Subject: 750 W servo motor with holding brake

Hello,

We sell servo drives and ready-made axes to builders of packaging and assembly machines, and have our motors made under contract. For vertical axes we need an AC servo motor with a holding brake, so that the load stays up when the power goes. We plan on 50,000 a year.

The motor must give 750 W: 2.4 N m continuously at 3,000 rpm, 7.1 N m in bursts, and 4,500 rpm at most. Our 200 V drive supplies 4 A, or 12 A in bursts. With the power off, the brake must hold 2.4 N m; we can spare 24 V and 0.5 A to release it. Our loads are heavy for this size, so the rotor inertia should be at least 1.4e-4 kg m2. The drive needs the shaft's position over a serial line within 2 arc minutes, and the rotor's angle at power-up before anything moves.

It bolts to existing machines: 80 mm square flange, 70 h7 pilot 3 mm high, four 6 mm holes on a 90 mm circle, and a round shaft end, 19 h6 by 35 mm. The shaft end carries 392 N radially at its middle and 147 N axially, for 10,000 hours at 3,000 rpm. We have 180 mm behind the mounting face and, leads aside, 60 mm above the shaft axis. Mass: 4 kg at most. Short leads end in four-, two- and six-way plugs of 4.14 mm pitch.

It works in air up to 40 °C, bolted to an aluminium plate of at least 250 x 250 x 6 mm. Apart from the shaft passage and the plugs it must meet IP65.

We aim at a works cost of 95 euro. The maker is an electric-motor works. Its toolroom looks after only tools that open in a straight line, without side slides, and assembly is by hand on benches.

Regards

# The design

**What the axis asks of an 80 mm square**

1. *Shaft loads.* The front bearing's middle is 27 mm behind the radial load, and the bearings are 117.7 mm apart. The front one carries 392 x (1 + 27/117.7) = 482 N, the rear one 90 N.

2. *Permanent magnets, no gearing.* At 20 mm radius and 46 mm length, 2.4 N m is a shear of 2.4 / (2π x 0.02² x 0.046) = 21 kPa. A small unventilated induction motor gives about half. Its stack would grow by 46 mm and the motor to about 208 mm, against 180 allowed. A gearbox would add play and length.

**Torque from 4 A**

3. *Eight poles, twelve teeth.* This gives 200 Hz at 3,000 rpm, which 0.5 mm electrical steel bears. Each tooth has 47 turns of 0.75 mm wire, four coils in series per phase. At 0.625 N m/A warm the back voltage at 4,500 rpm is 0.625 x 471 / √3 = 170 V between lines, below the drive's 200 V. Copper loss at 4 A is 3 x 4² x 0.95 = 46 W cold.

4. *Separate teeth.* In a one-piece core the slot mouth would be about 1.7 mm, too tight for a needle laying 0.82 mm enamelled wire in order. Single teeth are wound in the open, then closed and laser welded into a ring. A ring-shaped FR4 board joins the coils, so nobody sorts 24 tails by hand.

5. *Rotor.* Sixteen NdFeB magnets sit on two sintered cores, turned 7.5° to each other. Cogging repeats every 15°, so half a period cancels its main part. At 4,500 rpm a magnet pulls outward with 0.0053 x 0.0185 x 471² = 22 N; adhesive holds it, and a glass band backs that up. The gap from magnet to tooth is 0.5 mm, from band to tooth 0.35.

6. *Inertia from a plain ring.* Without help the rotor has about 0.95e-4 kg m2. Making it longer would take about 28 mm more magnet, steel and copper. A sintered ring of 70 mm adds about 0.7e-4 for far less money, and its rim reaches forward into free space round the bearing retainer.

**A frame that holds the stator hot**

7. *Extruded frame between two castings.* A cast can 86 mm long with 1° draft would lose 1.5 mm a side, where the wall along the stator thins to 2 mm. So the frame is sawn from 6063 extrusion, and the two shorter ends are A380 die castings.

8. *Shrink fit.* The stator is 0.10 mm larger than the 75 mm bore. From 20 to 100 °C aluminium outgrows steel by 75 x 11.4e-6 x 80 = 0.07 mm, so 0.03 remains. A shoulder stops the stack and a 2 mm spring pin keys it.

9. *Bearings.* The 19 mm shaft end asks for a 20 mm bore. A thin 6804, rated about 4 kN, would last under 2,000 h. A 6004, rated about 9.4 kN, sees at worst 0.56 x 482 + 1.8 x (147 + 60) = 643 N and lasts (9400/643)³ million turns, about 17,000 h. It locates the shaft. A 6002 behind floats on a 60 N wave washer, so heat can lengthen the shaft.

**Holding the load with the power off**

10. *Two rubbing faces.* With one face and a poor friction of 0.21, 2.4 N m would need 2.4 / (0.21 x 0.0246) = 465 N of spring, more than a 10 W coil of this size pulls. Two faces need half. Six springs of 46 N would hold 2 x 276 x 0.0246 x 0.21 = 2.85 N m, and 4.8 at a friction of 0.35. The model still has springs of 42 N, which hold 2.6, and only 2.3 if they come out 10% weak, so that a load could drop; they must give way to the 46 N ones.

11. *Behind the stator.* There the brake is closed up and checked on the bench, and shares the rear housing with the bearing. In front, its leads would have to pass the stator, which fills the bore. The gap is 0.2 mm; I estimate a warm pull of 375 N there, against 276 N of spring, and 315 N at 0.25, where the brake is worn out. At 0.3 it would be 272 N, hardly more than the springs' 269. The pull needs a test at both 0.2 and 0.25.

**Two arc minutes without another bearing**

12. *Glass disc on the motor's own shaft.* A magnetic ring would struggle to reach 2 arc minutes, and a complete encoder with bearings would take too much of 95 euro. A 1,024-line disc, centred within 0.003 mm at 11.5 mm radius, errs by 0.9 arc minutes. Once-a-turn sine and cosine tracks give the angle at power-up.

13. *A head that slides in sideways.* Lamp and sensor lie on opposite sides of the disc, so their carrier is C-shaped. It is set up as a unit, and two brass sleeves dowel it to the housing.

**Keeping water out with straight-opening tools**

14. O-rings of 1 mm cord are squeezed to 0.82 mm at both spigots. Silicone gaskets seal the encoder cover and outlet cap; nitrile grommets seal the leads. The encoder lead leaves through a sloping face. Its mould core cannot make holes there without a slide, so the three holes are drilled in one jig.

15. *Leads.* Power has four wires of 0.75 mm². The brake has two wires. The encoder has a screened cable with 5 V and one serial pair. The earth wire has its own screw and the most slack.

**Making**

- Die cast, turned, tapped: front flange, rear housing.
- Extruded, bored, tapped: frame.
- Moulded in glass-filled PBT: encoder cover, outlet cap, insulators, encoder carrier.
- Stamped: laminations, bearing retainer, cable plate; also armature and brake end plate, then ground on both faces.
- Pressed and sintered: rotor cores, inertia ring, brake hub, brake body.
- Turned: C45 shaft, then ground; brass encoder hub and sleeves; stainless brake spacers.
- Hot pressed and skimmed: friction disc. Coiled: brake springs.
- Cut on steel-rule dies: gaskets, polyester slot liners. Compression moulded: grommets.
- Etched: three boards. Cut from wire: lamp pins.
- Bought: bearings, magnets, band, brake coil, code disc, reticle, lamp, photodiode array, shim, O-rings, washers, spring pin, key, circlip, screws, plugs.

**Assembly and service**

1. Line, insulate and wind the teeth; weld the ring; solder the wired board; impregnate.
2. Drop the stator into the hot frame.
3. Press ring and cores onto the shaft; glue and band the magnets; fit key and brake hub.
4. Clamp the front bearing in the flange, press in the rotor, fit the circlip.
5. Guide the rotor into the stator on a fixture, as the magnets pull sideways.
6. Slide the brake onto its hub, press on the rear bearing, add the housing.
7. Close the outlet cap. Shim the encoder hub, centre the disc on the turning shaft, slide in the head and store its offset.
8. Close the cover and load the plugs.

The encoder can be reached by removing its cover. The power lead is soldered inside, so damage to it means opening the motor.

**Check against the brief**

- 2.4 N m continuous at 40 °C: to be tested. I estimate 2.5 N m at 4 A warm and a winding at 120 °C on the stated plate. There is no temperature sensor; the drive must protect against overload, which the buyer has yet to confirm.
- 7.1 N m at 12 A: reached cold, missed hot. With magnets at 100 °C I estimate 6.7 N m; 7.1 takes 13 A. Question to the buyer, to be settled before the stack's length is fixed: can the drive give 13 A in bursts, or else weaken the field near 4,500 rpm? With the second, the stack must grow to 46 x 7.1/6.7 = 49 mm; with cold magnets, about 9% stronger, the back voltage at that speed is then 170 x 1.09 x 49/46 = 197 of the 200 V, and 4 A needs another 4 x 0.95 x √3 = 7 V. Either way the burst is to be tested hot. The model still has the 46 mm stack.
- 4,500 rpm: the back voltage leaves 30 V warm, and 200 - 170 x 1.09 = 15 V cold, for the winding's own drop. Resistance takes 7 V at 4 A; the inductive part has to be worked out, then the speed tested.
- Brake: missed as drawn, 2.3 of 2.4 N m with weak 42 N springs. With 46 N, calculated at a friction of 0.21, 2.85 N m new and 2.8 worn, or 2.5 worn with springs 10% weak: too close on an assumed friction, so not shown until tested; 0.42 of 0.5 A, met; release to be tested, both new and at the wear limit of 0.25 mm, which rests on my estimate of the pull.
- Inertia: about 1.6e-4 kg m2 against 1.4e-4, met.
- Position: to be tested. Centring takes 0.9 of the 2 arc minutes, and bearing play adds to it. Angle at power-up: read from the once-a-turn tracks, met.
- Flange 80 mm square, pilot 69.98 mm (h7: 69.97 to 70) by 3, four 6 mm holes on 90, plugs of 4.14 mm pitch: met. Shaft end: 18.99 mm (h6: 18.987 to 19), but for 34 of 35 mm only, missed; it widens to 20 mm in the last 1 mm, inside the pilot. That taper must move behind the mounting face, where 2.3 mm are free before the circlip.
- Bearing life: about 17,000 h calculated for fatigue against 10,000, met; the grease's life when hot is to be tested.
- Length 161.6 of 180 mm over the screw heads, height 52.8 of 60 mm above the axis, mass 3.5 of 4 kg: met.
- IP65: to be tested.
- Straight-opening tools and bench assembly: met.
- 95 euro: not shown; parts and bench hours have to be costed before release. The inertia ring, sintered cores, castings and bearingless encoder serve it; the 24 slot liners work against it.
- 50,000 a year: pressed, cast and moulded parts suit it; whether winders and benches keep up with 12 x 50,000 = 600,000 coils is still to be calculated.
- Weak spots: some silicone wires inside bend on 2.5 to 3.8 mm, where 4.4 is usual, and the encoder lead on 15 against 30 when folded for packing. Both need wider bends. The heat of the weld seams near the liners needs a trial. The brake has only 0.25 - 0.2 = 0.05 mm to wear, and the tolerances of spacers, armature and disc take their share of it and must be added up first; how many emergency stops that allows is to be tested.

design.py (build123d, millimetres) builds the pieces and their assembly, and ends with product, the parts list, where each made piece names the folder of its shop programs. Its other words: bodies: what moves as one, the first standing still; joins: how the copies of a body hold; joints: a tree, each at 0 in the pose drawn; after: joints that move first; flexible: thin and springy; stops: copies that meet at the end of a range; springs: their two ends; cables: drawn only; order: each copy with the way it comes from, and how far; show: about six seconds of the product at work; stands: false if it is held, hung or bolted down; mounted: what a wall, door or bench holds; along: threaded on before the wire is fixed; window: a spring in windows of both bodies; part_of: the larger machine; in_place: wound, tied or threaded where it sits; yearly: how many are made in a year; spec: the ratings, loads, sizes and flows of such a product; drives: what moves each axis; harnesses: wires and cables with their ends, holds and runs, cut to length. Part 1 of 2:

FILE: design.py
"""AC servo motor with holding brake: 80 mm flange, 750 W, 2.4 N m at 3,000 rpm."""
import math

from build123d import *


# Motor frame: Z runs back along the shaft from the mounting face, Y points up.
# Body
SQUARE, CORNER_R = 80, 4.5
RELIEF_AT, RELIEF_R, LOBE_R = 25, 10, 3.5
SCREW_R, TIE_ANGLE, COVER_ANGLE = 41, 30, 60
STOCK = 0.5  # machining stock on the castings
LEAD_IN = 0.5
PITCH = {2.5: 0.45, 3: 0.5, 4: 0.7}
CLEAR = {2.5: 2.9, 3: 3.4, 4: 4.5}

# Front flange: 80 mm servo flange, pilot 70 h7, four 6 mm holes on PCD 90
PILOT_D, PILOT_H, MOUNT_PCD, MOUNT_D = 69.98, 3, 90, 6
EAR_T, FLANGE_L = 8, 9
NOTCH_W, NOTCH_DEPTH = 9, 4.2
SEAL_SEAT_D = 32  # takes a 20 x 32 oil seal in other versions
SPIGOT_D, SPIGOT_BORE, SPIGOT_L = 74.97, 71, 3
FRONT_BEARING, FRONT_BEARING_Z = (20, 27, 42, 12), 3.5  # 6004: bore, inner ring, outside, width
FRONT_SHOULDER_D, FRONT_BOSS_D, FLANGE_FLOOR_Z = 37, 49, 2.5
FRONT_BEARING_END = FRONT_BEARING_Z + FRONT_BEARING[3]
FRONT_BOSS_Z = FRONT_BEARING_END - 0.15  # the outer ring stands proud, so that the retainer clamps it
RETAINER_D, RETAINER_T, RETAINER_SCREW_R, RETAINER_THREAD, SUNK_HEAD_D = 59, 2, 24.5, 7, 5.6
SHAFT_GROOVE_D, SHAFT_GROOVE_W, SHAFT_RING_T = 19, 1.3, 1.2  # DIN 471

# Stator frame
FRAME_L = 86
FLUTES, FLUTE_PITCH, FLUTE_W, FLUTE_DEPTH, FLUTE_BAND_Y = 6, 0.9, 0.7, 0.2, 18.7
FRAME_BORE, ORING_SEAT_D, ORING_SEAT_L, ORING_CORD, ORING_LEAD_IN = 75, 76.6, 1.5, 1, 0.4
SHOULDER_BORE, SHOULDER_L, SHOULDER_RAMP, UNDERCUT_D, UNDERCUT_W = 73.6, 2.5, 2.5, 75.3, 1.5  # the stator's stop
STATOR_PIN_D, STATOR_PIN_L, STATOR_PIN_Z = 2, 4, 72  # ISO 8752; it keys the top tooth
WINDOW_Z, WINDOW_L, WINDOW_W, WINDOW_R, WINDOW_CHAMFER = 89.5, 5, 18, 2.2, 0.3
TIE_THREAD = 12
TIE_WASHER = (7, 4.1, 1.2)  # DIN 7980
EARTH_X, EARTH_Z, LUG_T, EARTH_WASHER = -12.6, 88, 0.8, (7, 3.2, 0.5)

# Rear housing
HOUSING_Z, HOUSING_L = FLANGE_L + FRAME_L, 41.2
REAR_Z = HOUSING_Z + HOUSING_L
HOUSING_WALL, BRAKE_SEAT, REAR_FLOOR, REAR_BOSS_D, REAR_OPENING_D = 4, 26, 38.2, 39, 22
REAR_BEARING, WAVE_H = (15, 20.4, 32, 9), 1.5  # 6002
WAVE_D, WAVE_BORE, WAVE_T = 31, 25, 0.4
REAR_BEARING_Z = HOUSING_Z + REAR_FLOOR - WAVE_H - REAR_BEARING[3]
RIM_R, RIM_GROOVE_W, RIM_DEPTH, LOBE_CORE_L, TIE_CORE_L = 30, 3.5, 2, 29.5, 19
COVER_THREAD, CARRIER_THREAD, THREAD_LEAD = 8.5, 7.5, 7.5
REAR_SEAT_D, BRAKE_SINK_D, BRAKE_SINK_DEPTH, SLEEVE_SEAT_D, SLEEVE_SEAT_DEPTH = 32.01, 6.5, 3.2, 4.5, 0.9

# Encoder cover and its cable boss
GASKET_T, GASKET_GAP = 1, 0.8
COVER_Z, COVER_L, COVER_INSET, WALL = REAR_Z + GASKET_GAP, 22.2, 0.4, 2
HEAD_NOTCH, HEAD_NOTCH_L = (31.3, 15.8, 4.5), 5.8
NOTCH_RIB, NOTCH_RIB_AT, NOTCH_RIB_L = (2, 3.6), (30.5, 25.6), 7.5
BOSS_W, BOSS_FRONT_Y, BOSS_REAR_Y, BOSS_SLOPE, BOSS_FACE_L = 28, 42.6, 44, 27, 13.8
PLATE_T, PLATE_SCREW_PITCH, COLLAR_D = 1, 22.4, 5.6
GLAND_D, GLAND_L, CABLE_HOLE_D, PLATE_PILOT_D, PLATE_PILOT_DEPTH, LEDGE_W = 8, 7, 7.7, 1.75, 5.6, 1.2
BOSS_HOLLOW_W, BOSS_FLOOR_Y, BOSS_ROOF_DROP = 18.2, (38, 43.2), 0.8
BOSS_POCKET, BOSS_POCKET_PITCH, BOSS_POCKET_Y, BOSS_POCKET_L = (6.8, 2), 17.6, 40.5, 17
BOSS_FACE = Plane(Pos(Y=BOSS_FRONT_Y) * Rot(90 - BOSS_SLOPE, 180, 0) * Pos(Y=BOSS_FACE_L / 2))
BOSS_RIDGE = BOSS_FACE.from_local_coords((0, BOSS_FACE_L / 2, 0))
BOSS_CREST = BOSS_FACE.from_local_coords((0, BOSS_FACE_L / 2 + 0.1, GASKET_GAP + PLATE_T))

# Outlet cap: its own X points to the shaft, its Z up
CAP_Z, CAP_L, CAP_W, CAP_H, CAP_SKIRT = 82, 32, 37, 12, 5.3
CAP_TOP_L, CAP_TOP_W, CAP_TOP_X = 23.5, 31, 3.6
CAP_SCREW_X, CAP_SCREW_PITCH, CAP_POCKET_W, CAP_SEAT = 3, 29, 6.6, 5.4
MOUTH_W, MOUTH_H = 19, 8.5
GROMMET_W, GROMMET_H, GROMMET_L, GROMMET_LIP, GROMMET_LIP_L, GROMMET_INSET = 19.6, 9.5, 11, 2, 2.5, 0.3
CAP_COLLAR_D, CAP_DAM_Z, CAP_JAW_Z, CAP_RIB_T, CAP_OPENING_L = 5.4, 93.8, (71.5, 75.3), 1.4, 8.5
LEAD_Y, LEAD_Z, POWER_LEAD_D, BRAKE_LEAD_D, ENCODER_LEAD_D = 4.3, 4.5, 6.3, 4.3, 6
# Each wire has its own hole in the lead grommet; the sleeves end in sockets
POWER_WIRE_D, BRAKE_WIRE_D, WIRE_WEB, SLEEVE_SOCKET_L, WINDOW_GROMMET_H = 2.2, 1.7, 0.6, 4.5, 3.7
WINDOW_WAYS = {"u": (-6.3, POWER_WIRE_D), "v": (-3.1, POWER_WIRE_D), "w": (0.1, POWER_WIRE_D), "brake": (4.8, 2 * BRAKE_WIRE_D)}

# Stator: 12 teeth, 4 coils of 47 turns in series in each phase, star, 0.95 ohm a phase; 2.5 N m at 4 A warm, and 7.1 at 12 A cold
TEETH, SHEETS, SHEET_T, STACK_Z = 12, 92, 0.5, 30.5
STACK_L = SHEETS * SHEET_T
STATOR_D, STATOR_BORE = FRAME_BORE + 0.1, 41  # shrink fit: 0.03 is left at 100 C, and the frame drops on at 200 C
TOOTH_W, YOKE_X, SHOE_X, SHOE_TIP, SLOT_R = 6.1, 33, 22.3, (20.8, 4.5), 0.45
TONGUE_AT, TONGUE_R, PEG_X, PEG_HOLE_D = 35.6, 0.7, 34.2, 1.6
BACK_GROOVE_W, BACK_GROOVE_DEPTH, WELD_NOTCH_R, DIMPLE_X, DIMPLE_D, DIMPLE_H = 2.1, 1.65, 0.5, (23.5, 30), 1.5, 0.25
# The liner wraps each coil side, so two films part the phases; creepage to the iron is 2.6 at the ends and 4 in the slot
LINER_T, LINER_R, LINER_PLAY, LINER_END_PLAY, LINER_LAP = 0.2, 0.25, 0.02, 0.1, (30.4, 33.7)
PLINTH_H, INSULATOR_H = 2.5, 5.2
COIL_Z, COIL_L = STACK_Z - PLINTH_H, STACK_L + 2 * PLINTH_H
WIRE_D, ENAMELLED_D = 0.75, 0.82  # IEC 60317, grade 2
WIRE_PITCH, LAYER_RISE, CROSSOVER_RISE, WIRE_BEND_R = 0.84, 0.735, 0.15, 1.2
LAYERS = ((0, 12), (11.5, 12), (0, 11), (9.5, 10), (0, 7))  # each layer's first place from the yoke, and its places
FIRST_X, FIRST_Y = YOKE_X - LINER_T - WIRE_PITCH / 2, TOOTH_W / 2 + LINER_T + ENAMELLED_D / 2
TAIL_X, FINISH_X, FINISH_H, TAIL_L, TAIL_SLOT_W = FIRST_X + WIRE_BEND_R, 33.3, 2.9, 7.4, 1
BOARD_T, RING_BOARD_D, RING_BOARD_BORE, TAIL_HOLE_D = 1.6, 72, 38, 1.1
RING_BOARD_Z = COIL_Z + COIL_L + INSULATOR_H
RING_PEG, RING_PEG_D, RING_PEG_L, RING_PEG_HOLE_D = (33.8, 1), 1.4, 2.7, 1.5
PHASE_PAD_R, PHASE_TEETH, PHASE_HOLE_D = 26, (2, 3, 4), 1.4

# Shaft: round end 19 h6 x 35
SHAFT_D, SHAFT_OUT = 18.99, 35
FRONT_JOURNAL_D, SHAFT_COLLAR_D, CORE_SEAT_D, SHAFT_NECK_D = 20.01, 25, 22.04, 20
HUB_SEAT_D, SHAFT_RELIEF_D, REAR_JOURNAL_D, STUB_D = 16.97, 16.9, 15.01, 7.98
STUB_Z, SHAFT_END_Z, STUB_THREAD = 133, 141, 7.5
KEY_W, KEY_L, KEY_SEAT_DEPTH, KEYWAY_W, KEYWAY_TO = 5, 10, 3, 5.02, 10.8  # DIN 6885

# Rotor: 8 poles, north and south in turn, in two staggered rows; 0.5 from magnet to tooth, 0.35 from the band
POLES, STAGGER, ROW_L = 8, 7.5, STACK_L / 2
CORE_BORE, CORE_D, RIB_W, RIB_H = 22, 34, 1.5, 0.6
ROTOR_D, MAGNET_CROWN_R, BAND_T = 40, 8.6, 0.15
INERTIA_Z, INERTIA_D, INERTIA_T, INERTIA_HUB_D, INERTIA_RIM_BORE, INERTIA_RIM_L = 18.2, 70, 2.1, 32, 61, 4.2

# Brake: 6 springs x 42 N on two faces at radius 24.6 hold 4.3 N m at friction 0.35, and 2.6 at 0.21
# The warm coil pulls with 375 N across the new gap, and beats the springs until that has worn to 0.3
BRAKE_D, BRAKE_BORE, BRAKE_L, BRAKE_SPIGOT_D, BRAKE_SPIGOT_L = 68, 22, 16, 31.95, 1.2
POCKET_BORE, POCKET_D, POCKET_DEPTH, BRAKE_COIL_L = 34, 53, 12.5, 12
BRAKE_R, SPACER_ANGLE, SPRING_ANGLE, BRAKE_THREAD = 30.5, 30, 0, 7.5
LEAD_SLOT_W, BRAKE_SEAT_D, BRAKE_PLATE_D = 4, BRAKE_D + 1.2, BRAKE_D + 1
BRAKE_GAP, ARMATURE_T, DISC_T, END_PLATE_T, PLATE_BORE = 0.2, 3.8, 3.6, 2.8, 44
PLATE_NOTCH_W, PLATE_NOTCH_R = 14, 29
SPACER_D, SPACER_BORE, SPACER_L = 5, 3.2, BRAKE_GAP + ARMATURE_T + DISC_T
SPRING_D, SPRING_WIRE, SPRING_HOLE_D, SPRING_DEPTH = 4.8, 0.9, 5.2, 13.5
DISC_D, DISC_BOSS_D, DISC_BOSS_L, DISC_RELIEF, DISC_STOCK = 54, 39, 3, 0.4, 0.25
HUB_SQUARE, HUB_CORNER_R, HUB_BORE, HUB_L, HUB_END_PLAY = 24, 3, 17, 12, 1.5
BRAKE_Z = HOUSING_Z + BRAKE_SEAT - BRAKE_L
ARMATURE_Z = BRAKE_Z - BRAKE_GAP - ARMATURE_T
DISC_Z = ARMATURE_Z - DISC_T
END_PLATE_Z = DISC_Z - END_PLATE_T
HUB_Z = ARMATURE_Z - HUB_END_PLAY - HUB_L

CODE_HUB_Z, CODE_HUB_D, CODE_HUB_L, CODE_SPIGOT_D, CODE_SPIGOT_L = 134, 12, 11, 7.7, 2
CODE_HUB_BORE, CODE_HUB_WEB, CODE_SCREW_SINK_D, HUB_SHIM = 8, 1.5, 5.8, (7.5, 4.5, 0.5)
CODE_HUB_SOCKET = SHAFT_END_Z + HUB_SHIM[2] - CODE_HUB_Z
CODE_DISC_D, CODE_DISC_BORE, CODE_DISC_T, TRACK_R = 28, 8, 1, 11.5
OPTICAL_GAP, RETICLE, SENSOR = 0.4, (5, 6, 0.5), (6.5, 8, 2.2)
RETICLE_Z = CODE_HUB_Z + CODE_HUB_L + CODE_DISC_T + OPTICAL_GAP
CARRIER_D, CARRIER_SCREW_R, CARRIER_BOSS_D, DECK_Z, DECK_T = 46, 19.5, 7.6, 1.2, 1.8
CARRIER_H = RETICLE_Z + RETICLE[2] + SENSOR[2] - REAR_Z
SLEEVE_D, SLEEVE_BORE, SLEEVE_L, SLEEVE_CHAMFER = SLEEVE_SEAT_D - 0.02, 3.2, CARRIER_H + SLEEVE_SEAT_DEPTH, 0.2
HOOD_D, HOOD_BORE, HOOD_L = 7.8, 5.6, 4.8
LAMP_FLANGE_D, LAMP_CAN_D, LAMP_CAN_L, LAMP_L = 5.4, 4.7, 4.6, 6  # TO-18 with a lens
MOUTH_ANGLE = TIE_ANGLE - 45
ENCODER_BOARD_D, BOARD_PEGS = 48, ((15.5, 15.5), (-15.5, -15.5))
LAMP_BOARD, LAMP_BOARD_X, LAMP_BOARD_T, LAMP_PEGS = (11, 15), 13.7, 0.8, ((13.5, 5.5), (13.5, -5.5))
LAMP_PINS, LAMP_PIN_D, LAMP_PIN_L, PIN_HOLE_D = ((17.3, 2.5), (17.3, -2.5)), 0.8, 15.4, 1
BOARD_PEG_D, BOARD_PEG_HOLE_D = 1.4, 1.5

# Plugs: Mini-Universal MATE-N-LOK, drawn in one with their pins
PLUG_PITCH, PLUG_L, PLUG_BODY_L = 4.14, 23.7, 12

UP = (Align.CENTER, Align.CENTER, Align.MIN)
CORNER = (Align.MIN, Align.MIN)


def polar(radius, angle):
    return radius * math.cos(math.radians(angle)), radius * math.sin(math.radians(angle))


def circle_of(radius, count, start):
    return [polar(radius, start + 360 * k / count) for k in range(count)]


def half_section(*corners, rounded=()):
    """A turned outline from (diameter, z) corners; those at the heights in rounded get R1."""
    with BuildSketch(Plane.XZ) as section:
        with BuildLine():
            Polyline(*[(d / 2, z) for d, z in corners], close=True)
        make_face()
        if rounded:
            fillet([v for v in section.vertices() if any(abs(v.Y - z) < 0.001 for z in rounded)], 1)
    return section.sketch


def drill_depth(size, thread):
    """Depth of a tap drill's full diameter under a blind thread."""
    return thread + 3 * PITCH[size]


def drill_point(diameter, angle=140):
    return diameter / 2 / math.tan(math.radians(angle / 2))


def tapped_hole(size, thread, way=1):
    """A blind thread with its tap drill, from z = 0 along +Z or -Z."""
    core, depth = size - PITCH[size], drill_depth(size, thread)
    corners = (0, 0), (size, 0), (size, thread), (core, thread), (core, depth), (0, depth + drill_point(core))
    with BuildPart() as hole:
        revolve(half_section(*[(d, way * z) for d, z in corners]), Axis.Z)
    return hole.part


def body_outline(inset=0, z=0):
    """The square with its corners relieved for the mounting bolts."""
    side = SQUARE - 2 * inset
    with BuildSketch(Plane.XY.offset(z)) as outline:
        Rectangle(side, side)
        with PolarLocations(0, 4), Locations((RELIEF_AT - inset, RELIEF_AT - inset)):
            RectangleRounded(SQUARE, SQUARE, RELIEF_R + inset, align=CORNER, mode=Mode.SUBTRACT)
        fillet([v for v in outline.vertices() if max(abs(v.X), abs(v.Y)) > side / 2 - 0.01], LOBE_R - inset)
    return outline.sketch


def lobe_tips(x, y, radius, z=0):
    """Four patches, each over the tip of one lobe of the outline."""
    with BuildSketch(Plane.XY.offset(z)) as tips:
        with PolarLocations(0, 4), Locations((x, y)):
            RectangleRounded(20, 20, radius, align=CORNER)
    return tips.sketch


def tube(outside, bore, length):
    with BuildPart() as ring:
        with BuildSketch():
            Circle(outside / 2)
            Circle(bore / 2, mode=Mode.SUBTRACT)
        extrude(amount=length)
    return ring.part


# ---------------------------------------------------------------- housings
PILOT_TURN = [(PILOT_D - 0.8, -PILOT_H), (PILOT_D, 0.4 - PILOT_H), (PILOT_D, 0)]
SPIGOT_TURN = [(SPIGOT_D - 0.6, SPIGOT_L), (SPIGOT_D, SPIGOT_L - 0.5), (SPIGOT_D, 0)]
FRONT_SEAT_TURN = [(FRONT_BEARING[2] + 1, FRONT_BOSS_Z), (FRONT_BEARING[2], FRONT_BOSS_Z - 0.5),
                   (FRONT_BEARING[2], FRONT_BEARING_Z), (FRONT_SHOULDER_D, FRONT_BEARING_Z),
                   (FRONT_SHOULDER_D, FRONT_BEARING_Z - 0.8), (SEAL_SEAT_D, FRONT_BEARING_Z - 0.8),
                   (SEAL_SEAT_D, -PILOT_H - 1)]
REAR_SEAT_TURN = [(REAR_BEARING[2] + 0.6, BRAKE_SEAT), (REAR_SEAT_D, BRAKE_SEAT + 0.3),
                  (REAR_SEAT_D, REAR_FLOOR), (REAR_OPENING_D, REAR_FLOOR), (REAR_OPENING_D, HOUSING_L + 1)]


def flange_core_pins():
    with BuildPart() as pins:
        with Locations((0, 0, -STOCK)), PolarLocations(MOUNT_PCD / 2, 4, 45):
            Cone(MOUNT_D / 2 - 0.8, MOUNT_D / 2 - 0.3, EAR_T + STOCK, align=UP)
        with Locations((0, 0, FLANGE_FLOOR_Z)), PolarLocations(SCREW_R + 0.2, 4, COVER_ANGLE):  # lobes cored from behind
            Cone(1.9, 2.35, FLANGE_L + STOCK - FLANGE_FLOOR_Z, align=UP)
    return pins.part


def flange_rib():
    """Ties the bearing boss to the spigot; its foot flares into the floor."""
    height = FLANGE_L + 1 - FLANGE_FLOOR_Z
    with BuildPart() as rib:
        with BuildSketch(Plane.YZ.offset(FRONT_BOSS_D / 2 - 1)):
            with BuildLine():
                flank = Line((1.1, height), (1.45, 1))
                TangentArc(flank @ 1, (2.4, -0.05), tangent=flank % 1)
                Polyline((2.4, -0.05), (0, -0.05), (0, height), flank @ 0)
            make_face()
            mirror(about=Plane.YZ)
        extrude(amount=(SPIGOT_BORE - FRONT_BOSS_D) / 2 + 2)
    return rib.part


def front_flange_casting():
    """The die parts at the back of the ears."""
    with BuildPart() as hollow:
        with BuildSketch(Plane.XY.offset(FRONT_BOSS_Z + STOCK)):
            Circle(SPIGOT_BORE / 2)
        extrude(amount=FLANGE_FLOOR_Z - FRONT_BOSS_Z - STOCK, taper=3)
        with BuildSketch(Plane.XY.offset(FLANGE_FLOOR_Z)) as boss:
            Circle(FRONT_BOSS_D / 2 + 0.6)
            with PolarLocations(RETAINER_SCREW_R, 4, 45):  # lugs for the retainer's screws
                Circle(3.3)
            fillet([v for v in boss.vertices() if abs(v.Y) > 1], 2)
        extrude(amount=FRONT_BOSS_Z, taper=2, mode=Mode.SUBTRACT)
        fillet(hollow.edges().group_by(Axis.Z)[0], 1.5)
        with Locations((0, 0, FLANGE_FLOOR_Z)), PolarLocations(0, 8):
            add(flange_rib(), mode=Mode.SUBTRACT)
    with BuildPart() as casting:
        with BuildSketch(Plane.XY.offset(EAR_T)):
            RectangleRounded(SQUARE, SQUARE, CORNER_R)
        extrude(amount=-EAR_T - STOCK, taper=1.5)
        extrude(body_outline(z=EAR_T), amount=FLANGE_L - EAR_T + STOCK, taper=2)
        with BuildSketch(Plane.XY.offset(-STOCK)):
            Circle(PILOT_D / 2 + STOCK + 0.1)
        extrude(amount=-PILOT_H, taper=3)
        with BuildSketch(Plane.XY.offset(FLANGE_L + STOCK)):
            Circle(SPIGOT_D / 2 + STOCK + 0.1)
        extrude(amount=SPIGOT_L, taper=3)
        Cylinder(RETAINER_D / 2, FRONT_BOSS_Z + STOCK, align=UP)
        add(hollow.part, mode=Mode.SUBTRACT)
        seat, floor = FRONT_BEARING[2] - 2 * STOCK, FRONT_BEARING_Z + STOCK
        revolve(half_section((0, FRONT_BOSS_Z + STOCK), (seat + 0.3, FRONT_BOSS_Z + STOCK), (seat - 0.6, floor),
                             (SEAL_SEAT_D - 0.8, floor), (SEAL_SEAT_D - 1.5, -PILOT_H - STOCK), (0, -PILOT_H - STOCK),
                             rounded=[floor]), Axis.Z, mode=Mode.SUBTRACT)
        x, y = polar(SCREW_R, TIE_ANGLE)
        with BuildSketch(Plane.XY.offset(-STOCK)):
            with PolarLocations(0, 4), Locations((x + 5, y)):
                SlotCenterToCenter(10, NOTCH_W)
        extrude(amount=NOTCH_DEPTH + STOCK, taper=3, mode=Mode.SUBTRACT)
        add(flange_core_pins(), mode=Mode.SUBTRACT)
        roots = [*bore_edges(casting, PILOT_D + 2 * STOCK + 0.2), *bore_edges(casting, SPIGOT_D + 2 * STOCK + 0.2)]
        fillet(roots, 0.6)
    return casting.part


def make_front_flange():
    past = 2 * SQUARE
    with BuildPart() as flange:
        add(front_flange_casting())
        revolve(half_section((0, -PILOT_H), *PILOT_TURN, (past, 0), (past, -9), (0, -9)), Axis.Z, mode=Mode.SUBTRACT)
        revolve(half_section((0, FRONT_BOSS_Z), (60, FRONT_BOSS_Z), (60, FLANGE_L + SPIGOT_L),
                             *[(d, FLANGE_L + z) for d, z in SPIGOT_TURN], (past, FLANGE_L), (past, 30), (0, 30)),
                Axis.Z, mode=Mode.SUBTRACT)
        revolve(half_section((0, FRONT_BOSS_Z), *FRONT_SEAT_TURN, (0, -PILOT_H - 1)), Axis.Z, mode=Mode.SUBTRACT)
        with Locations((0, 0, FRONT_BOSS_Z)), PolarLocations(RETAINER_SCREW_R, 4, 45):
            add(tapped_hole(2.5, RETAINER_THREAD, -1), mode=Mode.SUBTRACT)
        with PolarLocations(MOUNT_PCD / 2, 4, 45):
            Hole(MOUNT_D / 2)
        with PolarLocations(SCREW_R, 4, TIE_ANGLE):
            Hole(CLEAR[4] / 2)
    return flange.part


def make_bearing_retainer():
    with BuildPart() as retainer:
        add(tube(RETAINER_D, FRONT_SHOULDER_D, RETAINER_T))
        with Locations((0, 0, RETAINER_T)), PolarLocations(RETAINER_SCREW_R, 4, 45):
            CounterSinkHole(CLEAR[2.5] / 2, SUNK_HEAD_D / 2, counter_sink_angle=90)
    return retainer.part


def frame_profile():
    """The extruded section, with two bands of fine flutes on each side."""
    with BuildSketch() as profile:
        add(body_outline())
        with PolarLocations(SQUARE / 2, 2), GridLocations(0, 2 * FLUTE_BAND_Y, 1, 2), GridLocations(0, FLUTE_PITCH, 1, FLUTES):
            Polygon((-FLUTE_DEPTH, 0), (0, -FLUTE_W / 2), (FLUTE_DEPTH, 0), (0, FLUTE_W / 2), align=None, mode=Mode.SUBTRACT)
    return profile.sketch


FRAME_TOP_HOLES = [(CAP_SCREW_PITCH / 2, CAP_Z - CAP_SCREW_X), (-CAP_SCREW_PITCH / 2, CAP_Z - CAP_SCREW_X), (EARTH_X, EARTH_Z)]
ORING_SEAT_TURN = [(ORING_SEAT_D + 0.5, 0), (ORING_SEAT_D, ORING_LEAD_IN), (ORING_SEAT_D, ORING_SEAT_L), (FRAME_BORE - 1, ORING_SEAT_L)]
SHOULDER_Z = STACK_Z - FLANGE_L
FRAME_BORE_TURN = [(FRAME_BORE, FRAME_L), (FRAME_BORE, SHOULDER_Z), (SHOULDER_BORE, SHOULDER_Z), (SHOULDER_BORE, SHOULDER_Z - SHOULDER_L),
                   (FRAME_BORE, SHOULDER_Z - SHOULDER_L - SHOULDER_RAMP), (FRAME_BORE, 0)]


def o_ring_seat(way):
    with BuildPart() as seat:
        revolve(half_section((FRAME_BORE - 1, 0), *[(d, way * z) for d, z in ORING_SEAT_TURN]), Axis.Z)
    return seat.part


def make_stator_frame():
    top = Plane(origin=(0, SQUARE / 2, -FLANGE_L), x_dir=(1, 0, 0), z_dir=(0, -1, 0))
    with BuildPart() as frame:
        extrude(frame_profile(), amount=FRAME_L)
        revolve(half_section((0, FRAME_L), *FRAME_BORE_TURN, (0, 0)), Axis.Z, mode=Mode.SUBTRACT)
        with Locations((0, 0, SHOULDER_Z)):
            Cylinder(UNDERCUT_D / 2, UNDERCUT_W, align=UP, mode=Mode.SUBTRACT)
        for z, way in ((0, 1), (FRAME_L, -1)):
            with Locations((0, 0, z)):
                add(o_ring_seat(way), mode=Mode.SUBTRACT)
                with PolarLocations(SCREW_R, 4, TIE_ANGLE):
                    add(tapped_hole(4, TIE_THREAD, way), mode=Mode.SUBTRACT)
        with BuildSketch(top):
            with Locations((0, WINDOW_Z)):
                RectangleRounded(WINDOW_W, WINDOW_L, WINDOW_R)
            with Locations(*FRAME_TOP_HOLES):
                Circle(3 / 2)
            with Locations((0, STATOR_PIN_Z)):
                Circle(STATOR_PIN_D / 2)
        extrude(amount=8, mode=Mode.SUBTRACT)
        with BuildSketch(top):
            with Locations((0, WINDOW_Z)):
                RectangleRounded(WINDOW_W + 2 * WINDOW_CHAMFER, WINDOW_L + 2 * WINDOW_CHAMFER, WINDOW_R + WINDOW_CHAMFER)
        extrude(amount=WINDOW_CHAMFER, taper=45, mode=Mode.SUBTRACT)
    return frame.part


def lamp_recess():
    with BuildPart() as recess:  # room under the encoder's lamp
        with BuildSketch(Plane.XY.offset(HOUSING_L + STOCK)) as outline:
            Circle(CARRIER_D / 2 - 2)
            Rectangle(CARRIER_D, 19, align=(Align.MIN, Align.CENTER), mode=Mode.INTERSECT)
            fillet(outline.vertices(), 2)
        extrude(amount=-STOCK - 1.4, taper=5)
    return recess.part


def housing_core_pins():
    with BuildPart() as pins:  # all eight lobes are cored from the front
        for angle, depth in ((TIE_ANGLE, TIE_CORE_L), (COVER_ANGLE, LOBE_CORE_L)):
            with Locations((0, 0, -STOCK)), PolarLocations(SCREW_R, 4, angle):
                Cone(2.7, 1.8, depth + STOCK, align=UP)
    return pins.part


def rear_housing_casting():
    """The die parts at the face that meets the frame."""
    floor, back = HOUSING_L - HOUSING_WALL, HOUSING_L + STOCK
    with BuildPart() as hollow:
        with BuildSketch(Plane.XY.offset(-SPIGOT_L - STOCK)):
            Circle(SPIGOT_BORE / 2 + 0.2)
        extrude(amount=floor + SPIGOT_L + STOCK, taper=1.3)
        with BuildSketch(Plane.XY.offset(floor)) as bosses:  # bearing boss, screw bosses and ribs
            Circle(REAR_BOSS_D / 2 + 0.3)
            with PolarLocations(CARRIER_SCREW_R, 2, 90):
                Circle(4)
            with PolarLocations(BRAKE_R + 4, 3, SPACER_ANGLE):
                SlotCenterToCenter(8, 7.6)
            with PolarLocations(BRAKE_R - 7, 3, SPACER_ANGLE):
                Rectangle(12, 3.6)
        extrude(amount=BRAKE_SEAT - STOCK - floor, taper=2.5, mode=Mode.SUBTRACT)
        fillet(hollow.edges().group_by(Axis.Z)[-1], 1)
    with BuildPart() as casting:
        extrude(body_outline(z=-STOCK), amount=back + STOCK, taper=0.6)
        with BuildSketch(Plane.XY.offset(-STOCK)):
            Circle(SPIGOT_D / 2 + STOCK + 0.1)
        extrude(amount=-SPIGOT_L, taper=3)
        add(hollow.part, mode=Mode.SUBTRACT)
        seat = REAR_BEARING[2] - 2 * STOCK
        revolve(half_section((0, BRAKE_SEAT - STOCK), (seat + 0.3, BRAKE_SEAT - STOCK), (seat - 0.6, REAR_FLOOR - STOCK),
                             (REAR_OPENING_D - 0.8, REAR_FLOOR - STOCK), (REAR_OPENING_D - 1.3, back), (0, back),
                             rounded=[REAR_FLOOR - STOCK]), Axis.Z, mode=Mode.SUBTRACT)
        inner, outer, bottom = 2 * RIM_R, 2 * (RIM_R + RIM_GROOVE_W), HOUSING_L - RIM_DEPTH
        revolve(half_section((inner - 0.4, back), (inner, bottom), (outer - 0.8, bottom), (outer, back), rounded=[bottom]),
                Axis.Z, mode=Mode.SUBTRACT)
        add(lamp_recess(), mode=Mode.SUBTRACT)
        add(housing_core_pins(), mode=Mode.SUBTRACT)
        with Locations((0, 0, TIE_CORE_L + 3)), PolarLocations(SCREW_R, 4, TIE_ANGLE):
            Cone(1.8, 2.45, back - TIE_CORE_L - 3, align=UP, mode=Mode.SUBTRACT)
        with Locations((0, 0, back - THREAD_LEAD)), PolarLocations(SCREW_R, 4, COVER_ANGLE):
            Cone(0.8, 1.25, THREAD_LEAD, align=UP, mode=Mode.SUBTRACT)
    return casting.part


def make_rear_housing():
    past = 2 * SQUARE
    with BuildPart() as housing:
        add(rear_housing_casting())
        split(bisect_by=Plane.XY.offset(HOUSING_L), keep=Keep.BOTTOM)
        revolve(half_section((0, BRAKE_SEAT), (BRAKE_SEAT_D, BRAKE_SEAT), (BRAKE_SEAT_D, -SPIGOT_L),
                             *[(d, -z) for d, z in SPIGOT_TURN], (past, 0), (past, -9), (0, -9)), Axis.Z, mode=Mode.SUBTRACT)
        revolve(half_section((0, BRAKE_SEAT), *REAR_SEAT_TURN, (0, HOUSING_L + 1)), Axis.Z, mode=Mode.SUBTRACT)
        with PolarLocations(SCREW_R, 4, TIE_ANGLE):
            Hole(CLEAR[4] / 2)
        with Locations((0, 0, HOUSING_L)):
            with PolarLocations(BRAKE_R, 3, SPACER_ANGLE):
                CounterBoreHole(CLEAR[3] / 2, BRAKE_SINK_D / 2, BRAKE_SINK_DEPTH)
            with PolarLocations(SCREW_R, 4, COVER_ANGLE):
                add(tapped_hole(3, COVER_THREAD, -1), mode=Mode.SUBTRACT)
            with PolarLocations(CARRIER_SCREW_R, 2, 90):
                add(tapped_hole(3, CARRIER_THREAD, -1), mode=Mode.SUBTRACT)
                Hole(SLEEVE_SEAT_D / 2, SLEEVE_SEAT_DEPTH)
    return housing.part


# ---------------------------------------------------------------- covers and seals
def cover_skin():
    """The encoder cover as one solid, with the roof-shaped cable boss."""
    ridge, crest, foot = BOSS_RIDGE, BOSS_CREST, SQUARE / 2 - 2
    with BuildPart() as boss:
        with BuildSketch(Plane.YZ):
            Polygon((foot, 0), (BOSS_FRONT_Y, 0), (ridge.Y, ridge.Z), (crest.Y, crest.Z), (crest.Y - 0.1, crest.Z + 1),
                    (BOSS_REAR_Y, COVER_L), (foot, COVER_L), align=None)
        extrude(amount=BOSS_W / 2 + 0.2, both=True)
        draft(boss.faces().filter_by(Axis.X), Plane.XY, 1)
    with BuildPart() as skin:
        extrude(body_outline(COVER_INSET), amount=COVER_L, taper=1)
        fillet(skin.edges().group_by(Axis.Z)[-1], 1)
        add(boss.part)
        with BuildSketch():  # the wall of each screw notch stands out as a rib in the corner relief
            with PolarLocations(0, 4), Locations(NOTCH_RIB_AT):
                RectangleRounded(*NOTCH_RIB, 0.5)
        extrude(amount=NOTCH_RIB_L, taper=1)
    return skin.part


def boss_hollow():
    """The boss is cored above and below a floor, whose front edge carries the sealing rim on across it, opposite the housing's face."""
    depth, (under, over) = COVER_L - WALL, BOSS_FLOOR_Y
    top = BOSS_RIDGE.Y - BOSS_ROOF_DROP
    with BuildPart() as hollow:
        with BuildSketch(Plane.YZ):
            Polygon((under - 2 * WALL, 0), (under, 0), (under - 0.3, depth), (under - 2 * WALL, depth), align=None)
            Polygon((over, 0), (top + 0.2, 0), (top, BOSS_RIDGE.Z), (over + 0.8, depth - 2), (over + 0.3, depth - 2), align=None)
        extrude(amount=BOSS_W, both=True)
        with BuildSketch():
            Rectangle(BOSS_HOLLOW_W, 2 * SQUARE)
        extrude(amount=depth, taper=1, mode=Mode.INTERSECT)
        with BuildSketch():  # blind pockets outside the seal, behind the gasket's lip
            with Locations((0, BOSS_POCKET_Y)), GridLocations(BOSS_POCKET_PITCH, 0, 2, 1):
                RectangleRounded(*BOSS_POCKET, 0.6)
        extrude(amount=BOSS_POCKET_L, taper=0.6)
    return hollow.part


def cover_room():
    """All that the mould's core forms in the cover."""
    x, y, radius = HEAD_NOTCH
    depth, sx, sy = COVER_L - WALL, *polar(SCREW_R, COVER_ANGLE)
    with BuildPart() as pockets:
        extrude(lobe_tips(x, y, radius), amount=depth, taper=1)
        extrude(body_outline(COVER_INSET + WALL), amount=depth, taper=1, mode=Mode.INTERSECT)
        extrude(lobe_tips(x, y, radius), amount=HEAD_NOTCH_L, taper=1)
    with BuildPart() as room:
        extrude(body_outline(COVER_INSET + WALL), amount=depth, taper=1)
        fillet(room.edges().group_by(Axis.Z)[-1], 0.6)
        extrude(lobe_tips(x - WALL, y - WALL, radius + WALL, depth), amount=-depth, taper=1, mode=Mode.SUBTRACT)
        extrude(lobe_tips(sx - 4.2, sy - 4.2, 4.2, depth), amount=-depth, taper=1, mode=Mode.SUBTRACT)
        with BuildSketch(Plane.XY.offset(depth)):  # ribs that carry the locating tabs
            with PolarLocations(RIM_R - 0.2, 4, 45):
                Rectangle(9, 1.8, align=(Align.MIN, Align.CENTER))
        extrude(amount=-depth, taper=0.6, mode=Mode.SUBTRACT)
        add(pockets.part)
        add(boss_hollow())
        with Locations((0, 0, -GASKET_GAP)), PolarLocations(SCREW_R, 4, COVER_ANGLE):
            Cone(CLEAR[3] / 2 + 0.2, CLEAR[3] / 2 - 0.05, COVER_L + GASKET_GAP, align=UP)
    return room.part


def cover_moulding():
    with BuildPart() as cover:
        add(cover_skin())
        with BuildSketch():  # collars limit the gasket's squeeze
            with PolarLocations(SCREW_R, 4, COVER_ANGLE):
                Circle(COLLAR_D / 2)
        extrude(amount=-GASKET_GAP, taper=2)
        with BuildSketch():  # tabs locate on the housing's rim
            with PolarLocations(RIM_R + 1.3, 4, 45):
                Rectangle(2.4, 1.3)
        extrude(amount=-GASKET_GAP - RIM_DEPTH + 0.7, taper=3)
        with BuildSketch(BOSS_FACE):  # the cable plate is screwed down on two ledges
            with Locations((0, 0.1)), GridLocations(BOSS_W - LEDGE_W - 0.2, 0, 2, 1):
                Rectangle(LEDGE_W, BOSS_FACE_L + 0.2)
        extrude(amount=GASKET_GAP)
        add(cover_room(), mode=Mode.SUBTRACT)
    return cover.part


def make_encoder_cover():
    with BuildPart() as cover:
        add(cover_moulding())
        with Locations(BOSS_FACE), GridLocations(PLATE_SCREW_PITCH, 0, 2, 1):
            Hole(PLATE_PILOT_D / 2, PLATE_PILOT_DEPTH)
        with Locations(BOSS_FACE):
            Hole(CABLE_HOLE_D / 2, BOSS_FACE_L)
    return cover.part


def make_cover_gasket():
    with BuildPart() as gasket:
        with BuildSketch():
            add(body_outline(COVER_INSET - 0.2))
            with Locations((0, SQUARE / 2 - 1)):  # a lip at the foot of the cable boss
                RectangleRounded(BOSS_W + 2, 5, 1.2)
            add(lobe_tips(*HEAD_NOTCH), mode=Mode.SUBTRACT)
            Circle(RIM_R + RIM_GROOVE_W, mode=Mode.SUBTRACT)
            with PolarLocations(SCREW_R, 4, COVER_ANGLE):
                Circle(COLLAR_D / 2 + 0.1, mode=Mode.SUBTRACT)
        extrude(amount=GASKET_T)
    return gasket.part


CABLE_PLATE, CABLE_PLATE_R, PLATE_SCREW_D = (BOSS_W, BOSS_FACE_L - 0.2), 0.6, 2.4


def make_cable_plate():
    with BuildPart() as plate:
        with BuildSketch():
            RectangleRounded(*CABLE_PLATE, CABLE_PLATE_R)
        extrude(amount=PLATE_T)
        Hole(CABLE_HOLE_D / 2)
        with GridLocations(PLATE_SCREW_PITCH, 0, 2, 1):
            Hole(PLATE_SCREW_D / 2)
    return plate.part


def make_encoder_grommet():
    """A gasket under the cable plate, with a neck that the plate and the boss's bore squeeze onto the lead."""
    with BuildPart() as grommet:
        with BuildSketch():
            RectangleRounded(BOSS_W - 2 * LEDGE_W - 0.4, BOSS_FACE_L, CABLE_PLATE_R)
            with GridLocations(PLATE_SCREW_PITCH + 4, 0, 2, 1):
                SlotCenterToCenter(4, PLATE_SCREW_D - 0.2, mode=Mode.SUBTRACT)
        extrude(amount=GASKET_T)
        with Locations((0, 0, -GLAND_L)):
            Cylinder(GLAND_D / 2, GLAND_L + GASKET_T + PLATE_T, align=UP)
        chamfer(grommet.edges().sort_by(Axis.Z)[0], 0.4)
        Hole(ENCODER_LEAD_D / 2)
    return grommet.part


def cap_body(inset):
    """The outlet cap's skirt and hipped roof, or the room inside them."""
    skirt = CAP_SKIRT - 0.45 * inset
    with BuildPart() as body:
        with BuildSketch():
            RectangleRounded(CAP_L - 2 * inset, CAP_W - 2 * inset, 0.8)
        extrude(amount=skirt, taper=1.5)
        with BuildSketch(Plane.XY.offset(CAP_H - inset), mode=Mode.PRIVATE) as top:
            with Locations((CAP_TOP_X - 0.3 * inset, 0)):
                RectangleRounded(CAP_TOP_L - 1.4 * inset, CAP_TOP_W - 1.3 * inset, 0.6)
        loft([body.faces().sort_by(Axis.Z)[-1], top.sketch.face()], ruled=True)
    return body.part


def cap_room():
    """All that the mould's core forms in the cap."""
    with BuildPart() as room:
        add(cap_body(WALL))
        fillet(room.edges().group_by(Axis.Z)[-1], 0.5)
        with BuildSketch(Plane.XY.offset(CAP_H)):  # screw towers
            with Locations((CAP_SCREW_X, 0)), GridLocations(0, CAP_SCREW_PITCH + 6, 1, 2):
                RectangleRounded(10, 16, 2.5)
        extrude(amount=-CAP_H, taper=1, mode=Mode.SUBTRACT)
        with BuildSketch():  # a dam presses the gasket ahead of the housing's seam, and two jaws squeeze the grommet
            with Locations(*[(CAP_Z - z, 0) for z in (CAP_DAM_Z, *CAP_JAW_Z)]):
                Rectangle(CAP_RIB_T, CAP_W)
        extrude(amount=CAP_H, taper=-1, mode=Mode.SUBTRACT)
        with BuildSketch():
            with Locations((CAP_L / 2, 0)):
                Rectangle(2 * GROMMET_L + 1, MOUTH_W)
        extrude(amount=MOUTH_H, taper=1)
        with GridLocations(0, CAP_SCREW_PITCH, 1, 2), Locations((CAP_SCREW_X, 0, -GASKET_GAP)):
            Cone(CLEAR[3] / 2 + 0.05, CLEAR[3] / 2 - 0.05, CAP_SEAT + GASKET_GAP, align=UP)
    return room.part


def make_outlet_cap():
    with BuildPart() as cap:
        add(cap_body(0))
        with BuildSketch(Plane.XY.offset(CAP_H)):
            with Locations((CAP_SCREW_X, 0)), GridLocations(0, CAP_SCREW_PITCH + 8, 1, 2):
                SlotCenterToCenter(8, CAP_POCKET_W, rotation=90)
        extrude(amount=CAP_SEAT - CAP_H, taper=1, mode=Mode.SUBTRACT)
        with BuildSketch():  # collars limit the gasket's squeeze
            with GridLocations(0, CAP_SCREW_PITCH, 1, 2), Locations((CAP_SCREW_X, 0)):
                Circle(CAP_COLLAR_D / 2)
        extrude(amount=-GASKET_GAP, taper=2)
        add(cap_room(), mode=Mode.SUBTRACT)
    return cap.part


def make_cap_gasket():
    with BuildPart() as gasket:
        with BuildSketch():
            RectangleRounded(CAP_L, CAP_W, 0.8)
            with Locations((CAP_Z - EARTH_Z, 0)):
                RectangleRounded(CAP_OPENING_L, CAP_W - 2 * WALL + 0.4, 1, mode=Mode.SUBTRACT)
            with GridLocations(0, CAP_SCREW_PITCH, 1, 2), Locations((CAP_SCREW_X, 0)):
                Circle(CAP_COLLAR_D / 2 + 0.1, mode=Mode.SUBTRACT)
        extrude(amount=GASKET_T)
    return gasket.part


def lead_ways():
    """Each wire's hole in the lead grommet: across, up, diameter."""
    power, brake = (POWER_WIRE_D + WIRE_WEB) / 2, (BRAKE_WIRE_D + WIRE_WEB) / 2
    corners = {"u": (-1, 1), "v": (1, 1), "w": (1, -1), "earth": (-1, -1)}
    return {**{wire: (a * power - LEAD_Y, b * power, POWER_WIRE_D) for wire, (a, b) in corners.items()},
            "plus": (LEAD_Y - brake, 0, BRAKE_WIRE_D), "minus": (LEAD_Y + brake, 0, BRAKE_WIRE_D)}


def make_lead_grommet():
    """Z runs along the leads, toward the shaft."""
    with BuildPart() as grommet:
        with BuildSketch():
            RectangleRounded(GROMMET_W, GROMMET_H, 0.5)
        extrude(amount=GROMMET_L)
        with BuildSketch(Plane.XY.offset(GROMMET_L + GROMMET_INSET - WALL - 0.2)):
            RectangleRounded(GROMMET_W + 2 * GROMMET_LIP, GROMMET_H, 0.5)
        extrude(amount=-GROMMET_LIP_L)
        for x, diameter in ((-LEAD_Y, POWER_LEAD_D), (LEAD_Y, BRAKE_LEAD_D)):
            with Locations((x, 0, GROMMET_L)):
                Hole(diameter / 2, SLEEVE_SOCKET_L)
        for x, y, diameter in lead_ways().values():
            with Locations((x, y)):
                Hole(diameter / 2)
    return grommet.part


def make_window_grommet():
    """Lines the frame's window and keeps the brake's wires from the phases; its foot bears on the bore. Z points up from the frame's top."""
    with BuildPart() as grommet:
        with BuildSketch(Plane.YZ):
            with Locations((0, -SQUARE / 2)):
                Circle(FRAME_BORE / 2)
            Rectangle(WINDOW_W + 2 * GROMMET_LIP, 4 * WINDOW_GROMMET_H, mode=Mode.INTERSECT)
        extrude(amount=WINDOW_L / 2 - 0.5, both=True)
        with BuildSketch():
            RectangleRounded(WINDOW_L + 0.2, WINDOW_W + 0.2, WINDOW_R)
        extrude(amount=-2 * WINDOW_GROMMET_H)
        with Locations((0, 0, -SQUARE / 2)):
            Cylinder(SQUARE / 2 - WINDOW_GROMMET_H, 2 * WINDOW_L, rotation=(0, 90, 0), mode=Mode.SUBTRACT)
        for y, diameter in WINDOW_WAYS.values():
            with Locations((0, y)):
                Hole(diameter / 2)
    return grommet.part


# ---------------------------------------------------------------- stator
def tooth_outline():
    """One T-shaped segment, with a tongue on one side, a groove on the other, a notch for each seam's weld and a keyway at its back."""
    half = 180 / TEETH
    side = [(STATOR_BORE / 2 - 2, SHOE_TIP[1]), SHOE_TIP, (SHOE_X, TOOTH_W / 2), (YOKE_X, TOOTH_W / 2),
            (YOKE_X, YOKE_X * math.tan(math.radians(half))), polar(SQUARE / 2, half)]
    with BuildSketch() as tooth:
        Polygon(*[(x, -y) for x, y in side], *side[::-1], align=None)
        fillet([v for v in tooth.vertices() if abs(abs(v.Y) - TOOTH_W / 2) < 0.01], SLOT_R)
        Circle(STATOR_D / 2, mode=Mode.INTERSECT)
        Circle(STATOR_BORE / 2, mode=Mode.SUBTRACT)
        with Locations(polar(TONGUE_AT, half)):
            Circle(TONGUE_R)
        with Locations(polar(TONGUE_AT, -half)):
            Circle(TONGUE_R + 0.02, mode=Mode.SUBTRACT)
        with Locations(polar(STATOR_D / 2, half), polar(STATOR_D / 2, -half)):
            Circle(WELD_NOTCH_R, mode=Mode.SUBTRACT)
        with Locations((STATOR_D / 2, 0)):
            RectangleRounded(2 * BACK_GROOVE_DEPTH, BACK_GROOVE_W, 0.3, mode=Mode.SUBTRACT)
    return tooth.sketch


def make_tooth_lamination():
    """Two dimples lock each sheet to the next."""
    with BuildPart() as lamination:
        extrude(tooth_outline(), amount=SHEET_T)
        with Locations((PEG_X, 0)):
            Hole(PEG_HOLE_D / 2)
        with Locations(*[(x, 0) for x in DIMPLE_X]):
            Cylinder(DIMPLE_D / 2, SHEET_T + DIMPLE_H, align=UP)
            Cylinder(DIMPLE_D / 2, DIMPLE_H, align=UP, mode=Mode.SUBTRACT)
    return lamination.part


def liner_corners():
    """The liner's outside: long flap, shoe, flank, yoke, and a short flap that lies under the long one."""
    along = Vector(*polar(1, 180 / TEETH))
    long_flap, short_flap = (Axis((*polar(gap, 180 / TEETH - 90), 0), along) for gap in (LINER_PLAY, 3 * LINER_PLAY + LINER_T))
    shoe, yoke = Vector(SHOE_X, TOOTH_W / 2), Vector(YOKE_X, TOOTH_W / 2)
    return [long_flap.position + along * LINER_LAP[1], long_flap.intersect(Axis(shoe, Vector(SHOE_TIP) - shoe)), shoe, yoke,
            short_flap.intersect(Axis(yoke, (0, 1, 0))), short_flap.position + along * LINER_LAP[0]]


def make_slot_liner():
    """Both flaps stand open while the tooth is wound, and are then folded over the coil."""
    corners = liner_corners()
    middle = (corners[2] + corners[3]) / 2
    with BuildPart() as liner:
        with BuildSketch(Plane.XY.offset(LINER_END_PLAY)):
            for half in ([*corners[:3], middle], [middle, *corners[3:]]):
                with BuildLine():
                    FilletPolyline(*half, radius=LINER_R + LINER_T)
                    offset(amount=LINER_T, side=Side.LEFT)
                make_face()
        extrude(amount=COIL_L - 2 * LINER_END_PLAY, dir=(0, 0, 1))
    return liner.part


def make_tooth_insulator():
    """Stands on a tooth's end: a bridge under the end turns, between two cheeks, on a plinth that the slot liners overlap."""
    inner, outer, bridge = SHOE_X - 0.05, YOKE_X - LINER_T, WIRE_BEND_R - ENAMELLED_D / 2
    with BuildPart() as insulator:
        with Locations(((inner + outer) / 2, 0)):
            Box(outer - inner + 1, TOOTH_W + 2 * LINER_T, bridge, align=UP)
        fillet(insulator.edges().filter_by(Axis.X).group_by(Axis.Z)[-1], bridge - 0.01)
        with BuildSketch():
            with Locations((inner, 0)):
                RectangleRounded(1.4, 9.6, 0.4, align=(Align.MAX, Align.CENTER))
            with Locations((outer, 0)):
                RectangleRounded(2.8, 16.2, 0.4, align=(Align.MIN, Align.CENTER))
        extrude(amount=INSULATOR_H, taper=1)
        with BuildSketch():
            add(tooth_outline())
            with Locations((inner - 1.2, 0)):
                Rectangle(outer - inner + 3.8, 15.4, align=(Align.MIN, Align.CENTER), mode=Mode.INTERSECT)
        extrude(amount=PLINTH_H, dir=(0, 0, -1))
        with BuildSketch(Plane.XY.offset(-PLINTH_H)):  # cored, which also clears the dimples
            with Locations((sum(DIMPLE_X) / 2, 0)):
                SlotCenterToCenter(DIMPLE_X[1] - DIMPLE_X[0], DIMPLE_D + 0.2)
        extrude(amount=PLINTH_H - 1, taper=1, mode=Mode.SUBTRACT)
        with BuildSketch(Plane.XY.offset(-PLINTH_H)):
            with Locations((PEG_X, 0)):
                Circle(PEG_HOLE_D / 2 - 0.03)
        extrude(amount=-2, taper=1)
    return insulator.part


def make_terminal_insulator():
    """The insulator at the board's end: a slot holds each tail upright, and a peg leads the board onto them."""
    with BuildPart() as insulator:
        add(make_tooth_insulator())
        for (x, y), floor in zip(coil_tails(), (0, FINISH_H - TAIL_SLOT_W / 2)):
            with BuildSketch(Plane.XY.offset(floor)):
                with Locations((x + TAIL_SLOT_W / 2, y)):
                    Rectangle(x + TAIL_SLOT_W / 2 - YOKE_X + LINER_T + 0.1, TAIL_SLOT_W, align=(Align.MAX, Align.CENTER))
            extrude(amount=INSULATOR_H, taper=-0.6, mode=Mode.SUBTRACT)
        with Locations((*RING_PEG, INSULATOR_H)):
            Cylinder(RING_PEG_D / 2, BOARD_T, align=UP)
            with Locations((0, 0, BOARD_T)):
                Cone(RING_PEG_D / 2, RING_PEG_D / 2 - 0.25, RING_PEG_L - BOARD_T, align=UP)
    return insulator.part


def wire_turns():
    """For each turn: x going forward, x coming back, its layer, and x after the rear end."""
    layers = [[FIRST_X - WIRE_PITCH * (first + (-1) ** layer * k) for k in range(count)] for layer, (first, count) in enumerate(LAYERS)]
    turns = [(x, next_x, layer) for layer, places in enumerate(layers) for x, next_x in zip(places, places[1:])]
    starts = [turn[0] for turn in turns[1:]] + [turns[-1][1]]
    return [(*turn, start) for turn, start in zip(turns, starts)]

def layer_change(x, next_x, last_x):
    """How much a layer's last end turn is raised or widened to climb onto the next layer."""
    if last_x == next_x:
        return 0, 0
    return (0, LAYER_RISE) if (last_x - next_x) * (next_x - x) > 0 else (LAYER_RISE, 0)


def coil_tails():
    return (TAIL_X, -FIRST_Y), (FINISH_X, FIRST_Y + (len(LAYERS) - 1) * LAYER_RISE)


def coil_path():
    """Orderly layers; the wire steps on at the front end, and both tails rise through the outer cheek to the connection board."""
    flat = FIRST_Y - WIRE_BEND_R
    back, across, outward = Vector(0, 0, 1), Vector(0, 1, 0), Vector(1, 0, 0)
    way = [((TAIL_X, -FIRST_Y, COIL_L + TAIL_L), -back), ((TAIL_X, -FIRST_Y, COIL_L + WIRE_BEND_R * math.sqrt(3)), -back)]
    for x, next_x, layer, last_x in wire_turns():
        r = WIRE_BEND_R + layer * LAYER_RISE
        tip, middle = -r - layer * CROSSOVER_RISE, (x + next_x) / 2
        raised, widened = layer_change(x, next_x, last_x)
        top_x, top = last_x if widened else next_x, COIL_L + r + raised
        way += [((x, -flat - r, COIL_L), -back), ((x, -flat - r, tip + r), -back),
                ((middle, -flat, tip), across), ((middle, flat, tip), across),
                ((next_x, flat + r, tip + r), back), ((next_x, flat + r, COIL_L + raised), back),
                ((top_x, flat, top), -across), ((top_x, -flat - widened, top), -across)]
    y, z = coil_tails()[1][1], COIL_L + FINISH_H
    way[-3:] = [((next_x, y, z - WIRE_BEND_R), back), ((next_x + WIRE_BEND_R, y, z), outward), ((FINISH_X - WIRE_BEND_R, y, z), outward),
                ((FINISH_X, y, z + WIRE_BEND_R), back), ((FINISH_X, y, COIL_L + TAIL_L), back)]
    stretches = []
    for k, ((start, leaving), (end, arriving)) in enumerate(zip(way, way[1:])):
        if k % 2 == 0:
            stretches.append(Edge.make_line(start, end))
        elif start[0] == end[0] or outward in (leaving, arriving):
            stretches.append(Edge.make_tangent_arc(start, leaving, end))
        elif leaving == arriving:
            first = Edge.make_tangent_arc(start, leaving, (Vector(start) + Vector(end)) / 2)
            stretches += [first, Edge.make_tangent_arc(first @ 1, first % 1, end)]
        else:
            chord = Vector(end) - Vector(start)
            radius = chord.dot(arriving)
            corner = Plane(Vector(start) + arriving * radius, -arriving, (chord.X, 0, 0))
            stretches.append(corner * Edge.make_helix(4 * abs(chord.X), abs(chord.X), radius, lefthand=corner.y_dir.dot(leaving) < 0))
    return Wire(stretches)


def make_tooth_coil():
    path = coil_path()
    with BuildPart() as coil:
        with BuildSketch(Plane(origin=path @ 0, z_dir=path % 0)):
            Circle(ENAMELLED_D / 2)
        sweep(path=path, is_frenet=True, clean=False)
    return coil.part


def phase_pads():
    """Over the gaps between the coils, where the trimmed joints have room."""
    return [polar(PHASE_PAD_R, 360 / TEETH * (tooth - 0.5)) for tooth in PHASE_TEETH]


def make_connection_board():
    with BuildPart() as board:
        with BuildSketch():
            Circle(RING_BOARD_D / 2)
            Circle(RING_BOARD_BORE / 2, mode=Mode.SUBTRACT)
            with PolarLocations(0, TEETH), Locations(*coil_tails()):
                Circle(TAIL_HOLE_D / 2, mode=Mode.SUBTRACT)
            with PolarLocations(0, TEETH), Locations(RING_PEG):
                Circle(RING_PEG_HOLE_D / 2, mode=Mode.SUBTRACT)
            with Locations(*phase_pads()):
                Circle(PHASE_HOLE_D / 2, mode=Mode.SUBTRACT)
        extrude(amount=BOARD_T)
    return board.part


# ---------------------------------------------------------------- rotor
SHAFT_FRONT_TURN = [(SHAFT_D - 1, -SHAFT_OUT), (SHAFT_D, 0.5 - SHAFT_OUT), (SHAFT_D, -1), (FRONT_JOURNAL_D, 0),
                    (FRONT_JOURNAL_D, FRONT_BEARING_END), (SHAFT_COLLAR_D, FRONT_BEARING_END), (SHAFT_COLLAR_D, INERTIA_Z)]
SHAFT_REAR_TURN = [(STUB_D - 0.8, SHAFT_END_Z), (STUB_D, SHAFT_END_Z - 0.4), (STUB_D, STUB_Z),
                   (REAR_JOURNAL_D - 1, STUB_Z), (REAR_JOURNAL_D, STUB_Z - 1), (REAR_JOURNAL_D, REAR_BEARING_Z),
                   (SHAFT_RELIEF_D, REAR_BEARING_Z), (SHAFT_RELIEF_D, HUB_Z + HUB_L + 1), (HUB_SEAT_D, HUB_Z + HUB_L),
                   (HUB_SEAT_D, HUB_Z), (SHAFT_NECK_D, HUB_Z), (SHAFT_NECK_D, STACK_Z + STACK_L + 3),
                   (CORE_SEAT_D, STACK_Z + STACK_L), (CORE_SEAT_D, INERTIA_Z)]
CENTRE_D, CENTRE_PILOT_D, CENTRE_DEPTH = 4.25, 2, 4.5  # DIN 332 A2


def make_shaft():
    cone = drill_point(CENTRE_D - CENTRE_PILOT_D, 60)
    centre = [(0, CENTRE_DEPTH + drill_point(CENTRE_PILOT_D)), (CENTRE_PILOT_D, CENTRE_DEPTH), (CENTRE_PILOT_D, cone), (CENTRE_D, 0)]
    with BuildPart() as shaft:
        revolve(half_section(*[(d, z - SHAFT_OUT) for d, z in centre], *SHAFT_FRONT_TURN, *SHAFT_REAR_TURN[::-1],
                             (0, SHAFT_END_Z)), Axis.Z)
        with Locations((0, 0, FRONT_BEARING_Z - SHAFT_RING_T)):
            add(tube(SHAFT_COLLAR_D, SHAFT_GROOVE_D, SHAFT_GROOVE_W), mode=Mode.SUBTRACT)
        with BuildSketch(Plane.YZ.offset(HUB_BORE / 2 - KEY_SEAT_DEPTH)):
            with Locations((0, HUB_Z + HUB_L / 2)):
                SlotOverall(KEY_L, KEY_W, rotation=90)
        extrude(amount=KEY_W, mode=Mode.SUBTRACT)
        with Locations((0, 0, SHAFT_END_Z)):
            add(tapped_hole(3, STUB_THREAD, -1), mode=Mode.SUBTRACT)
            Cone(0, CENTRE_D / 2, drill_point(CENTRE_D, 60), align=(Align.CENTER, Align.CENTER, Align.MAX), mode=Mode.SUBTRACT)
    return shaft.part


def bore_edges(part, diameter):
    return [e for e in part.edges().filter_by(GeomType.CIRCLE) if abs(e.radius - diameter / 2) < 0.01]


def core_outline():
    with BuildSketch() as outline:
        Circle(CORE_D / 2)
        with PolarLocations(CORE_D / 2, POLES, 180 / POLES):
            RectangleRounded(2 * RIB_H, RIB_W, 0.3)
    return outline.sketch


def make_rotor_core():
    with BuildPart() as core:
        extrude(core_outline(), amount=ROW_L)
        Hole(CORE_BORE / 2)
        chamfer(bore_edges(core, CORE_BORE), LEAD_IN)
    return core.part


def magnet_outline():
    """Loaf shaped: 3 thick in the middle, about 1.4 at the edges."""
    apex = (RIB_W / 2 + 0.05) / math.sin(math.pi / POLES)
    x, y = polar(ROTOR_D, 180 / POLES)
    with BuildSketch() as loaf:
        with Locations((ROTOR_D / 2 - MAGNET_CROWN_R, 0)):
            Circle(MAGNET_CROWN_R)
        Circle(CORE_D / 2 + 0.02, mode=Mode.SUBTRACT)
        Polygon((apex, 0), (apex + x, -y), (apex + x, y), align=None, mode=Mode.INTERSECT)
    return loaf.sketch
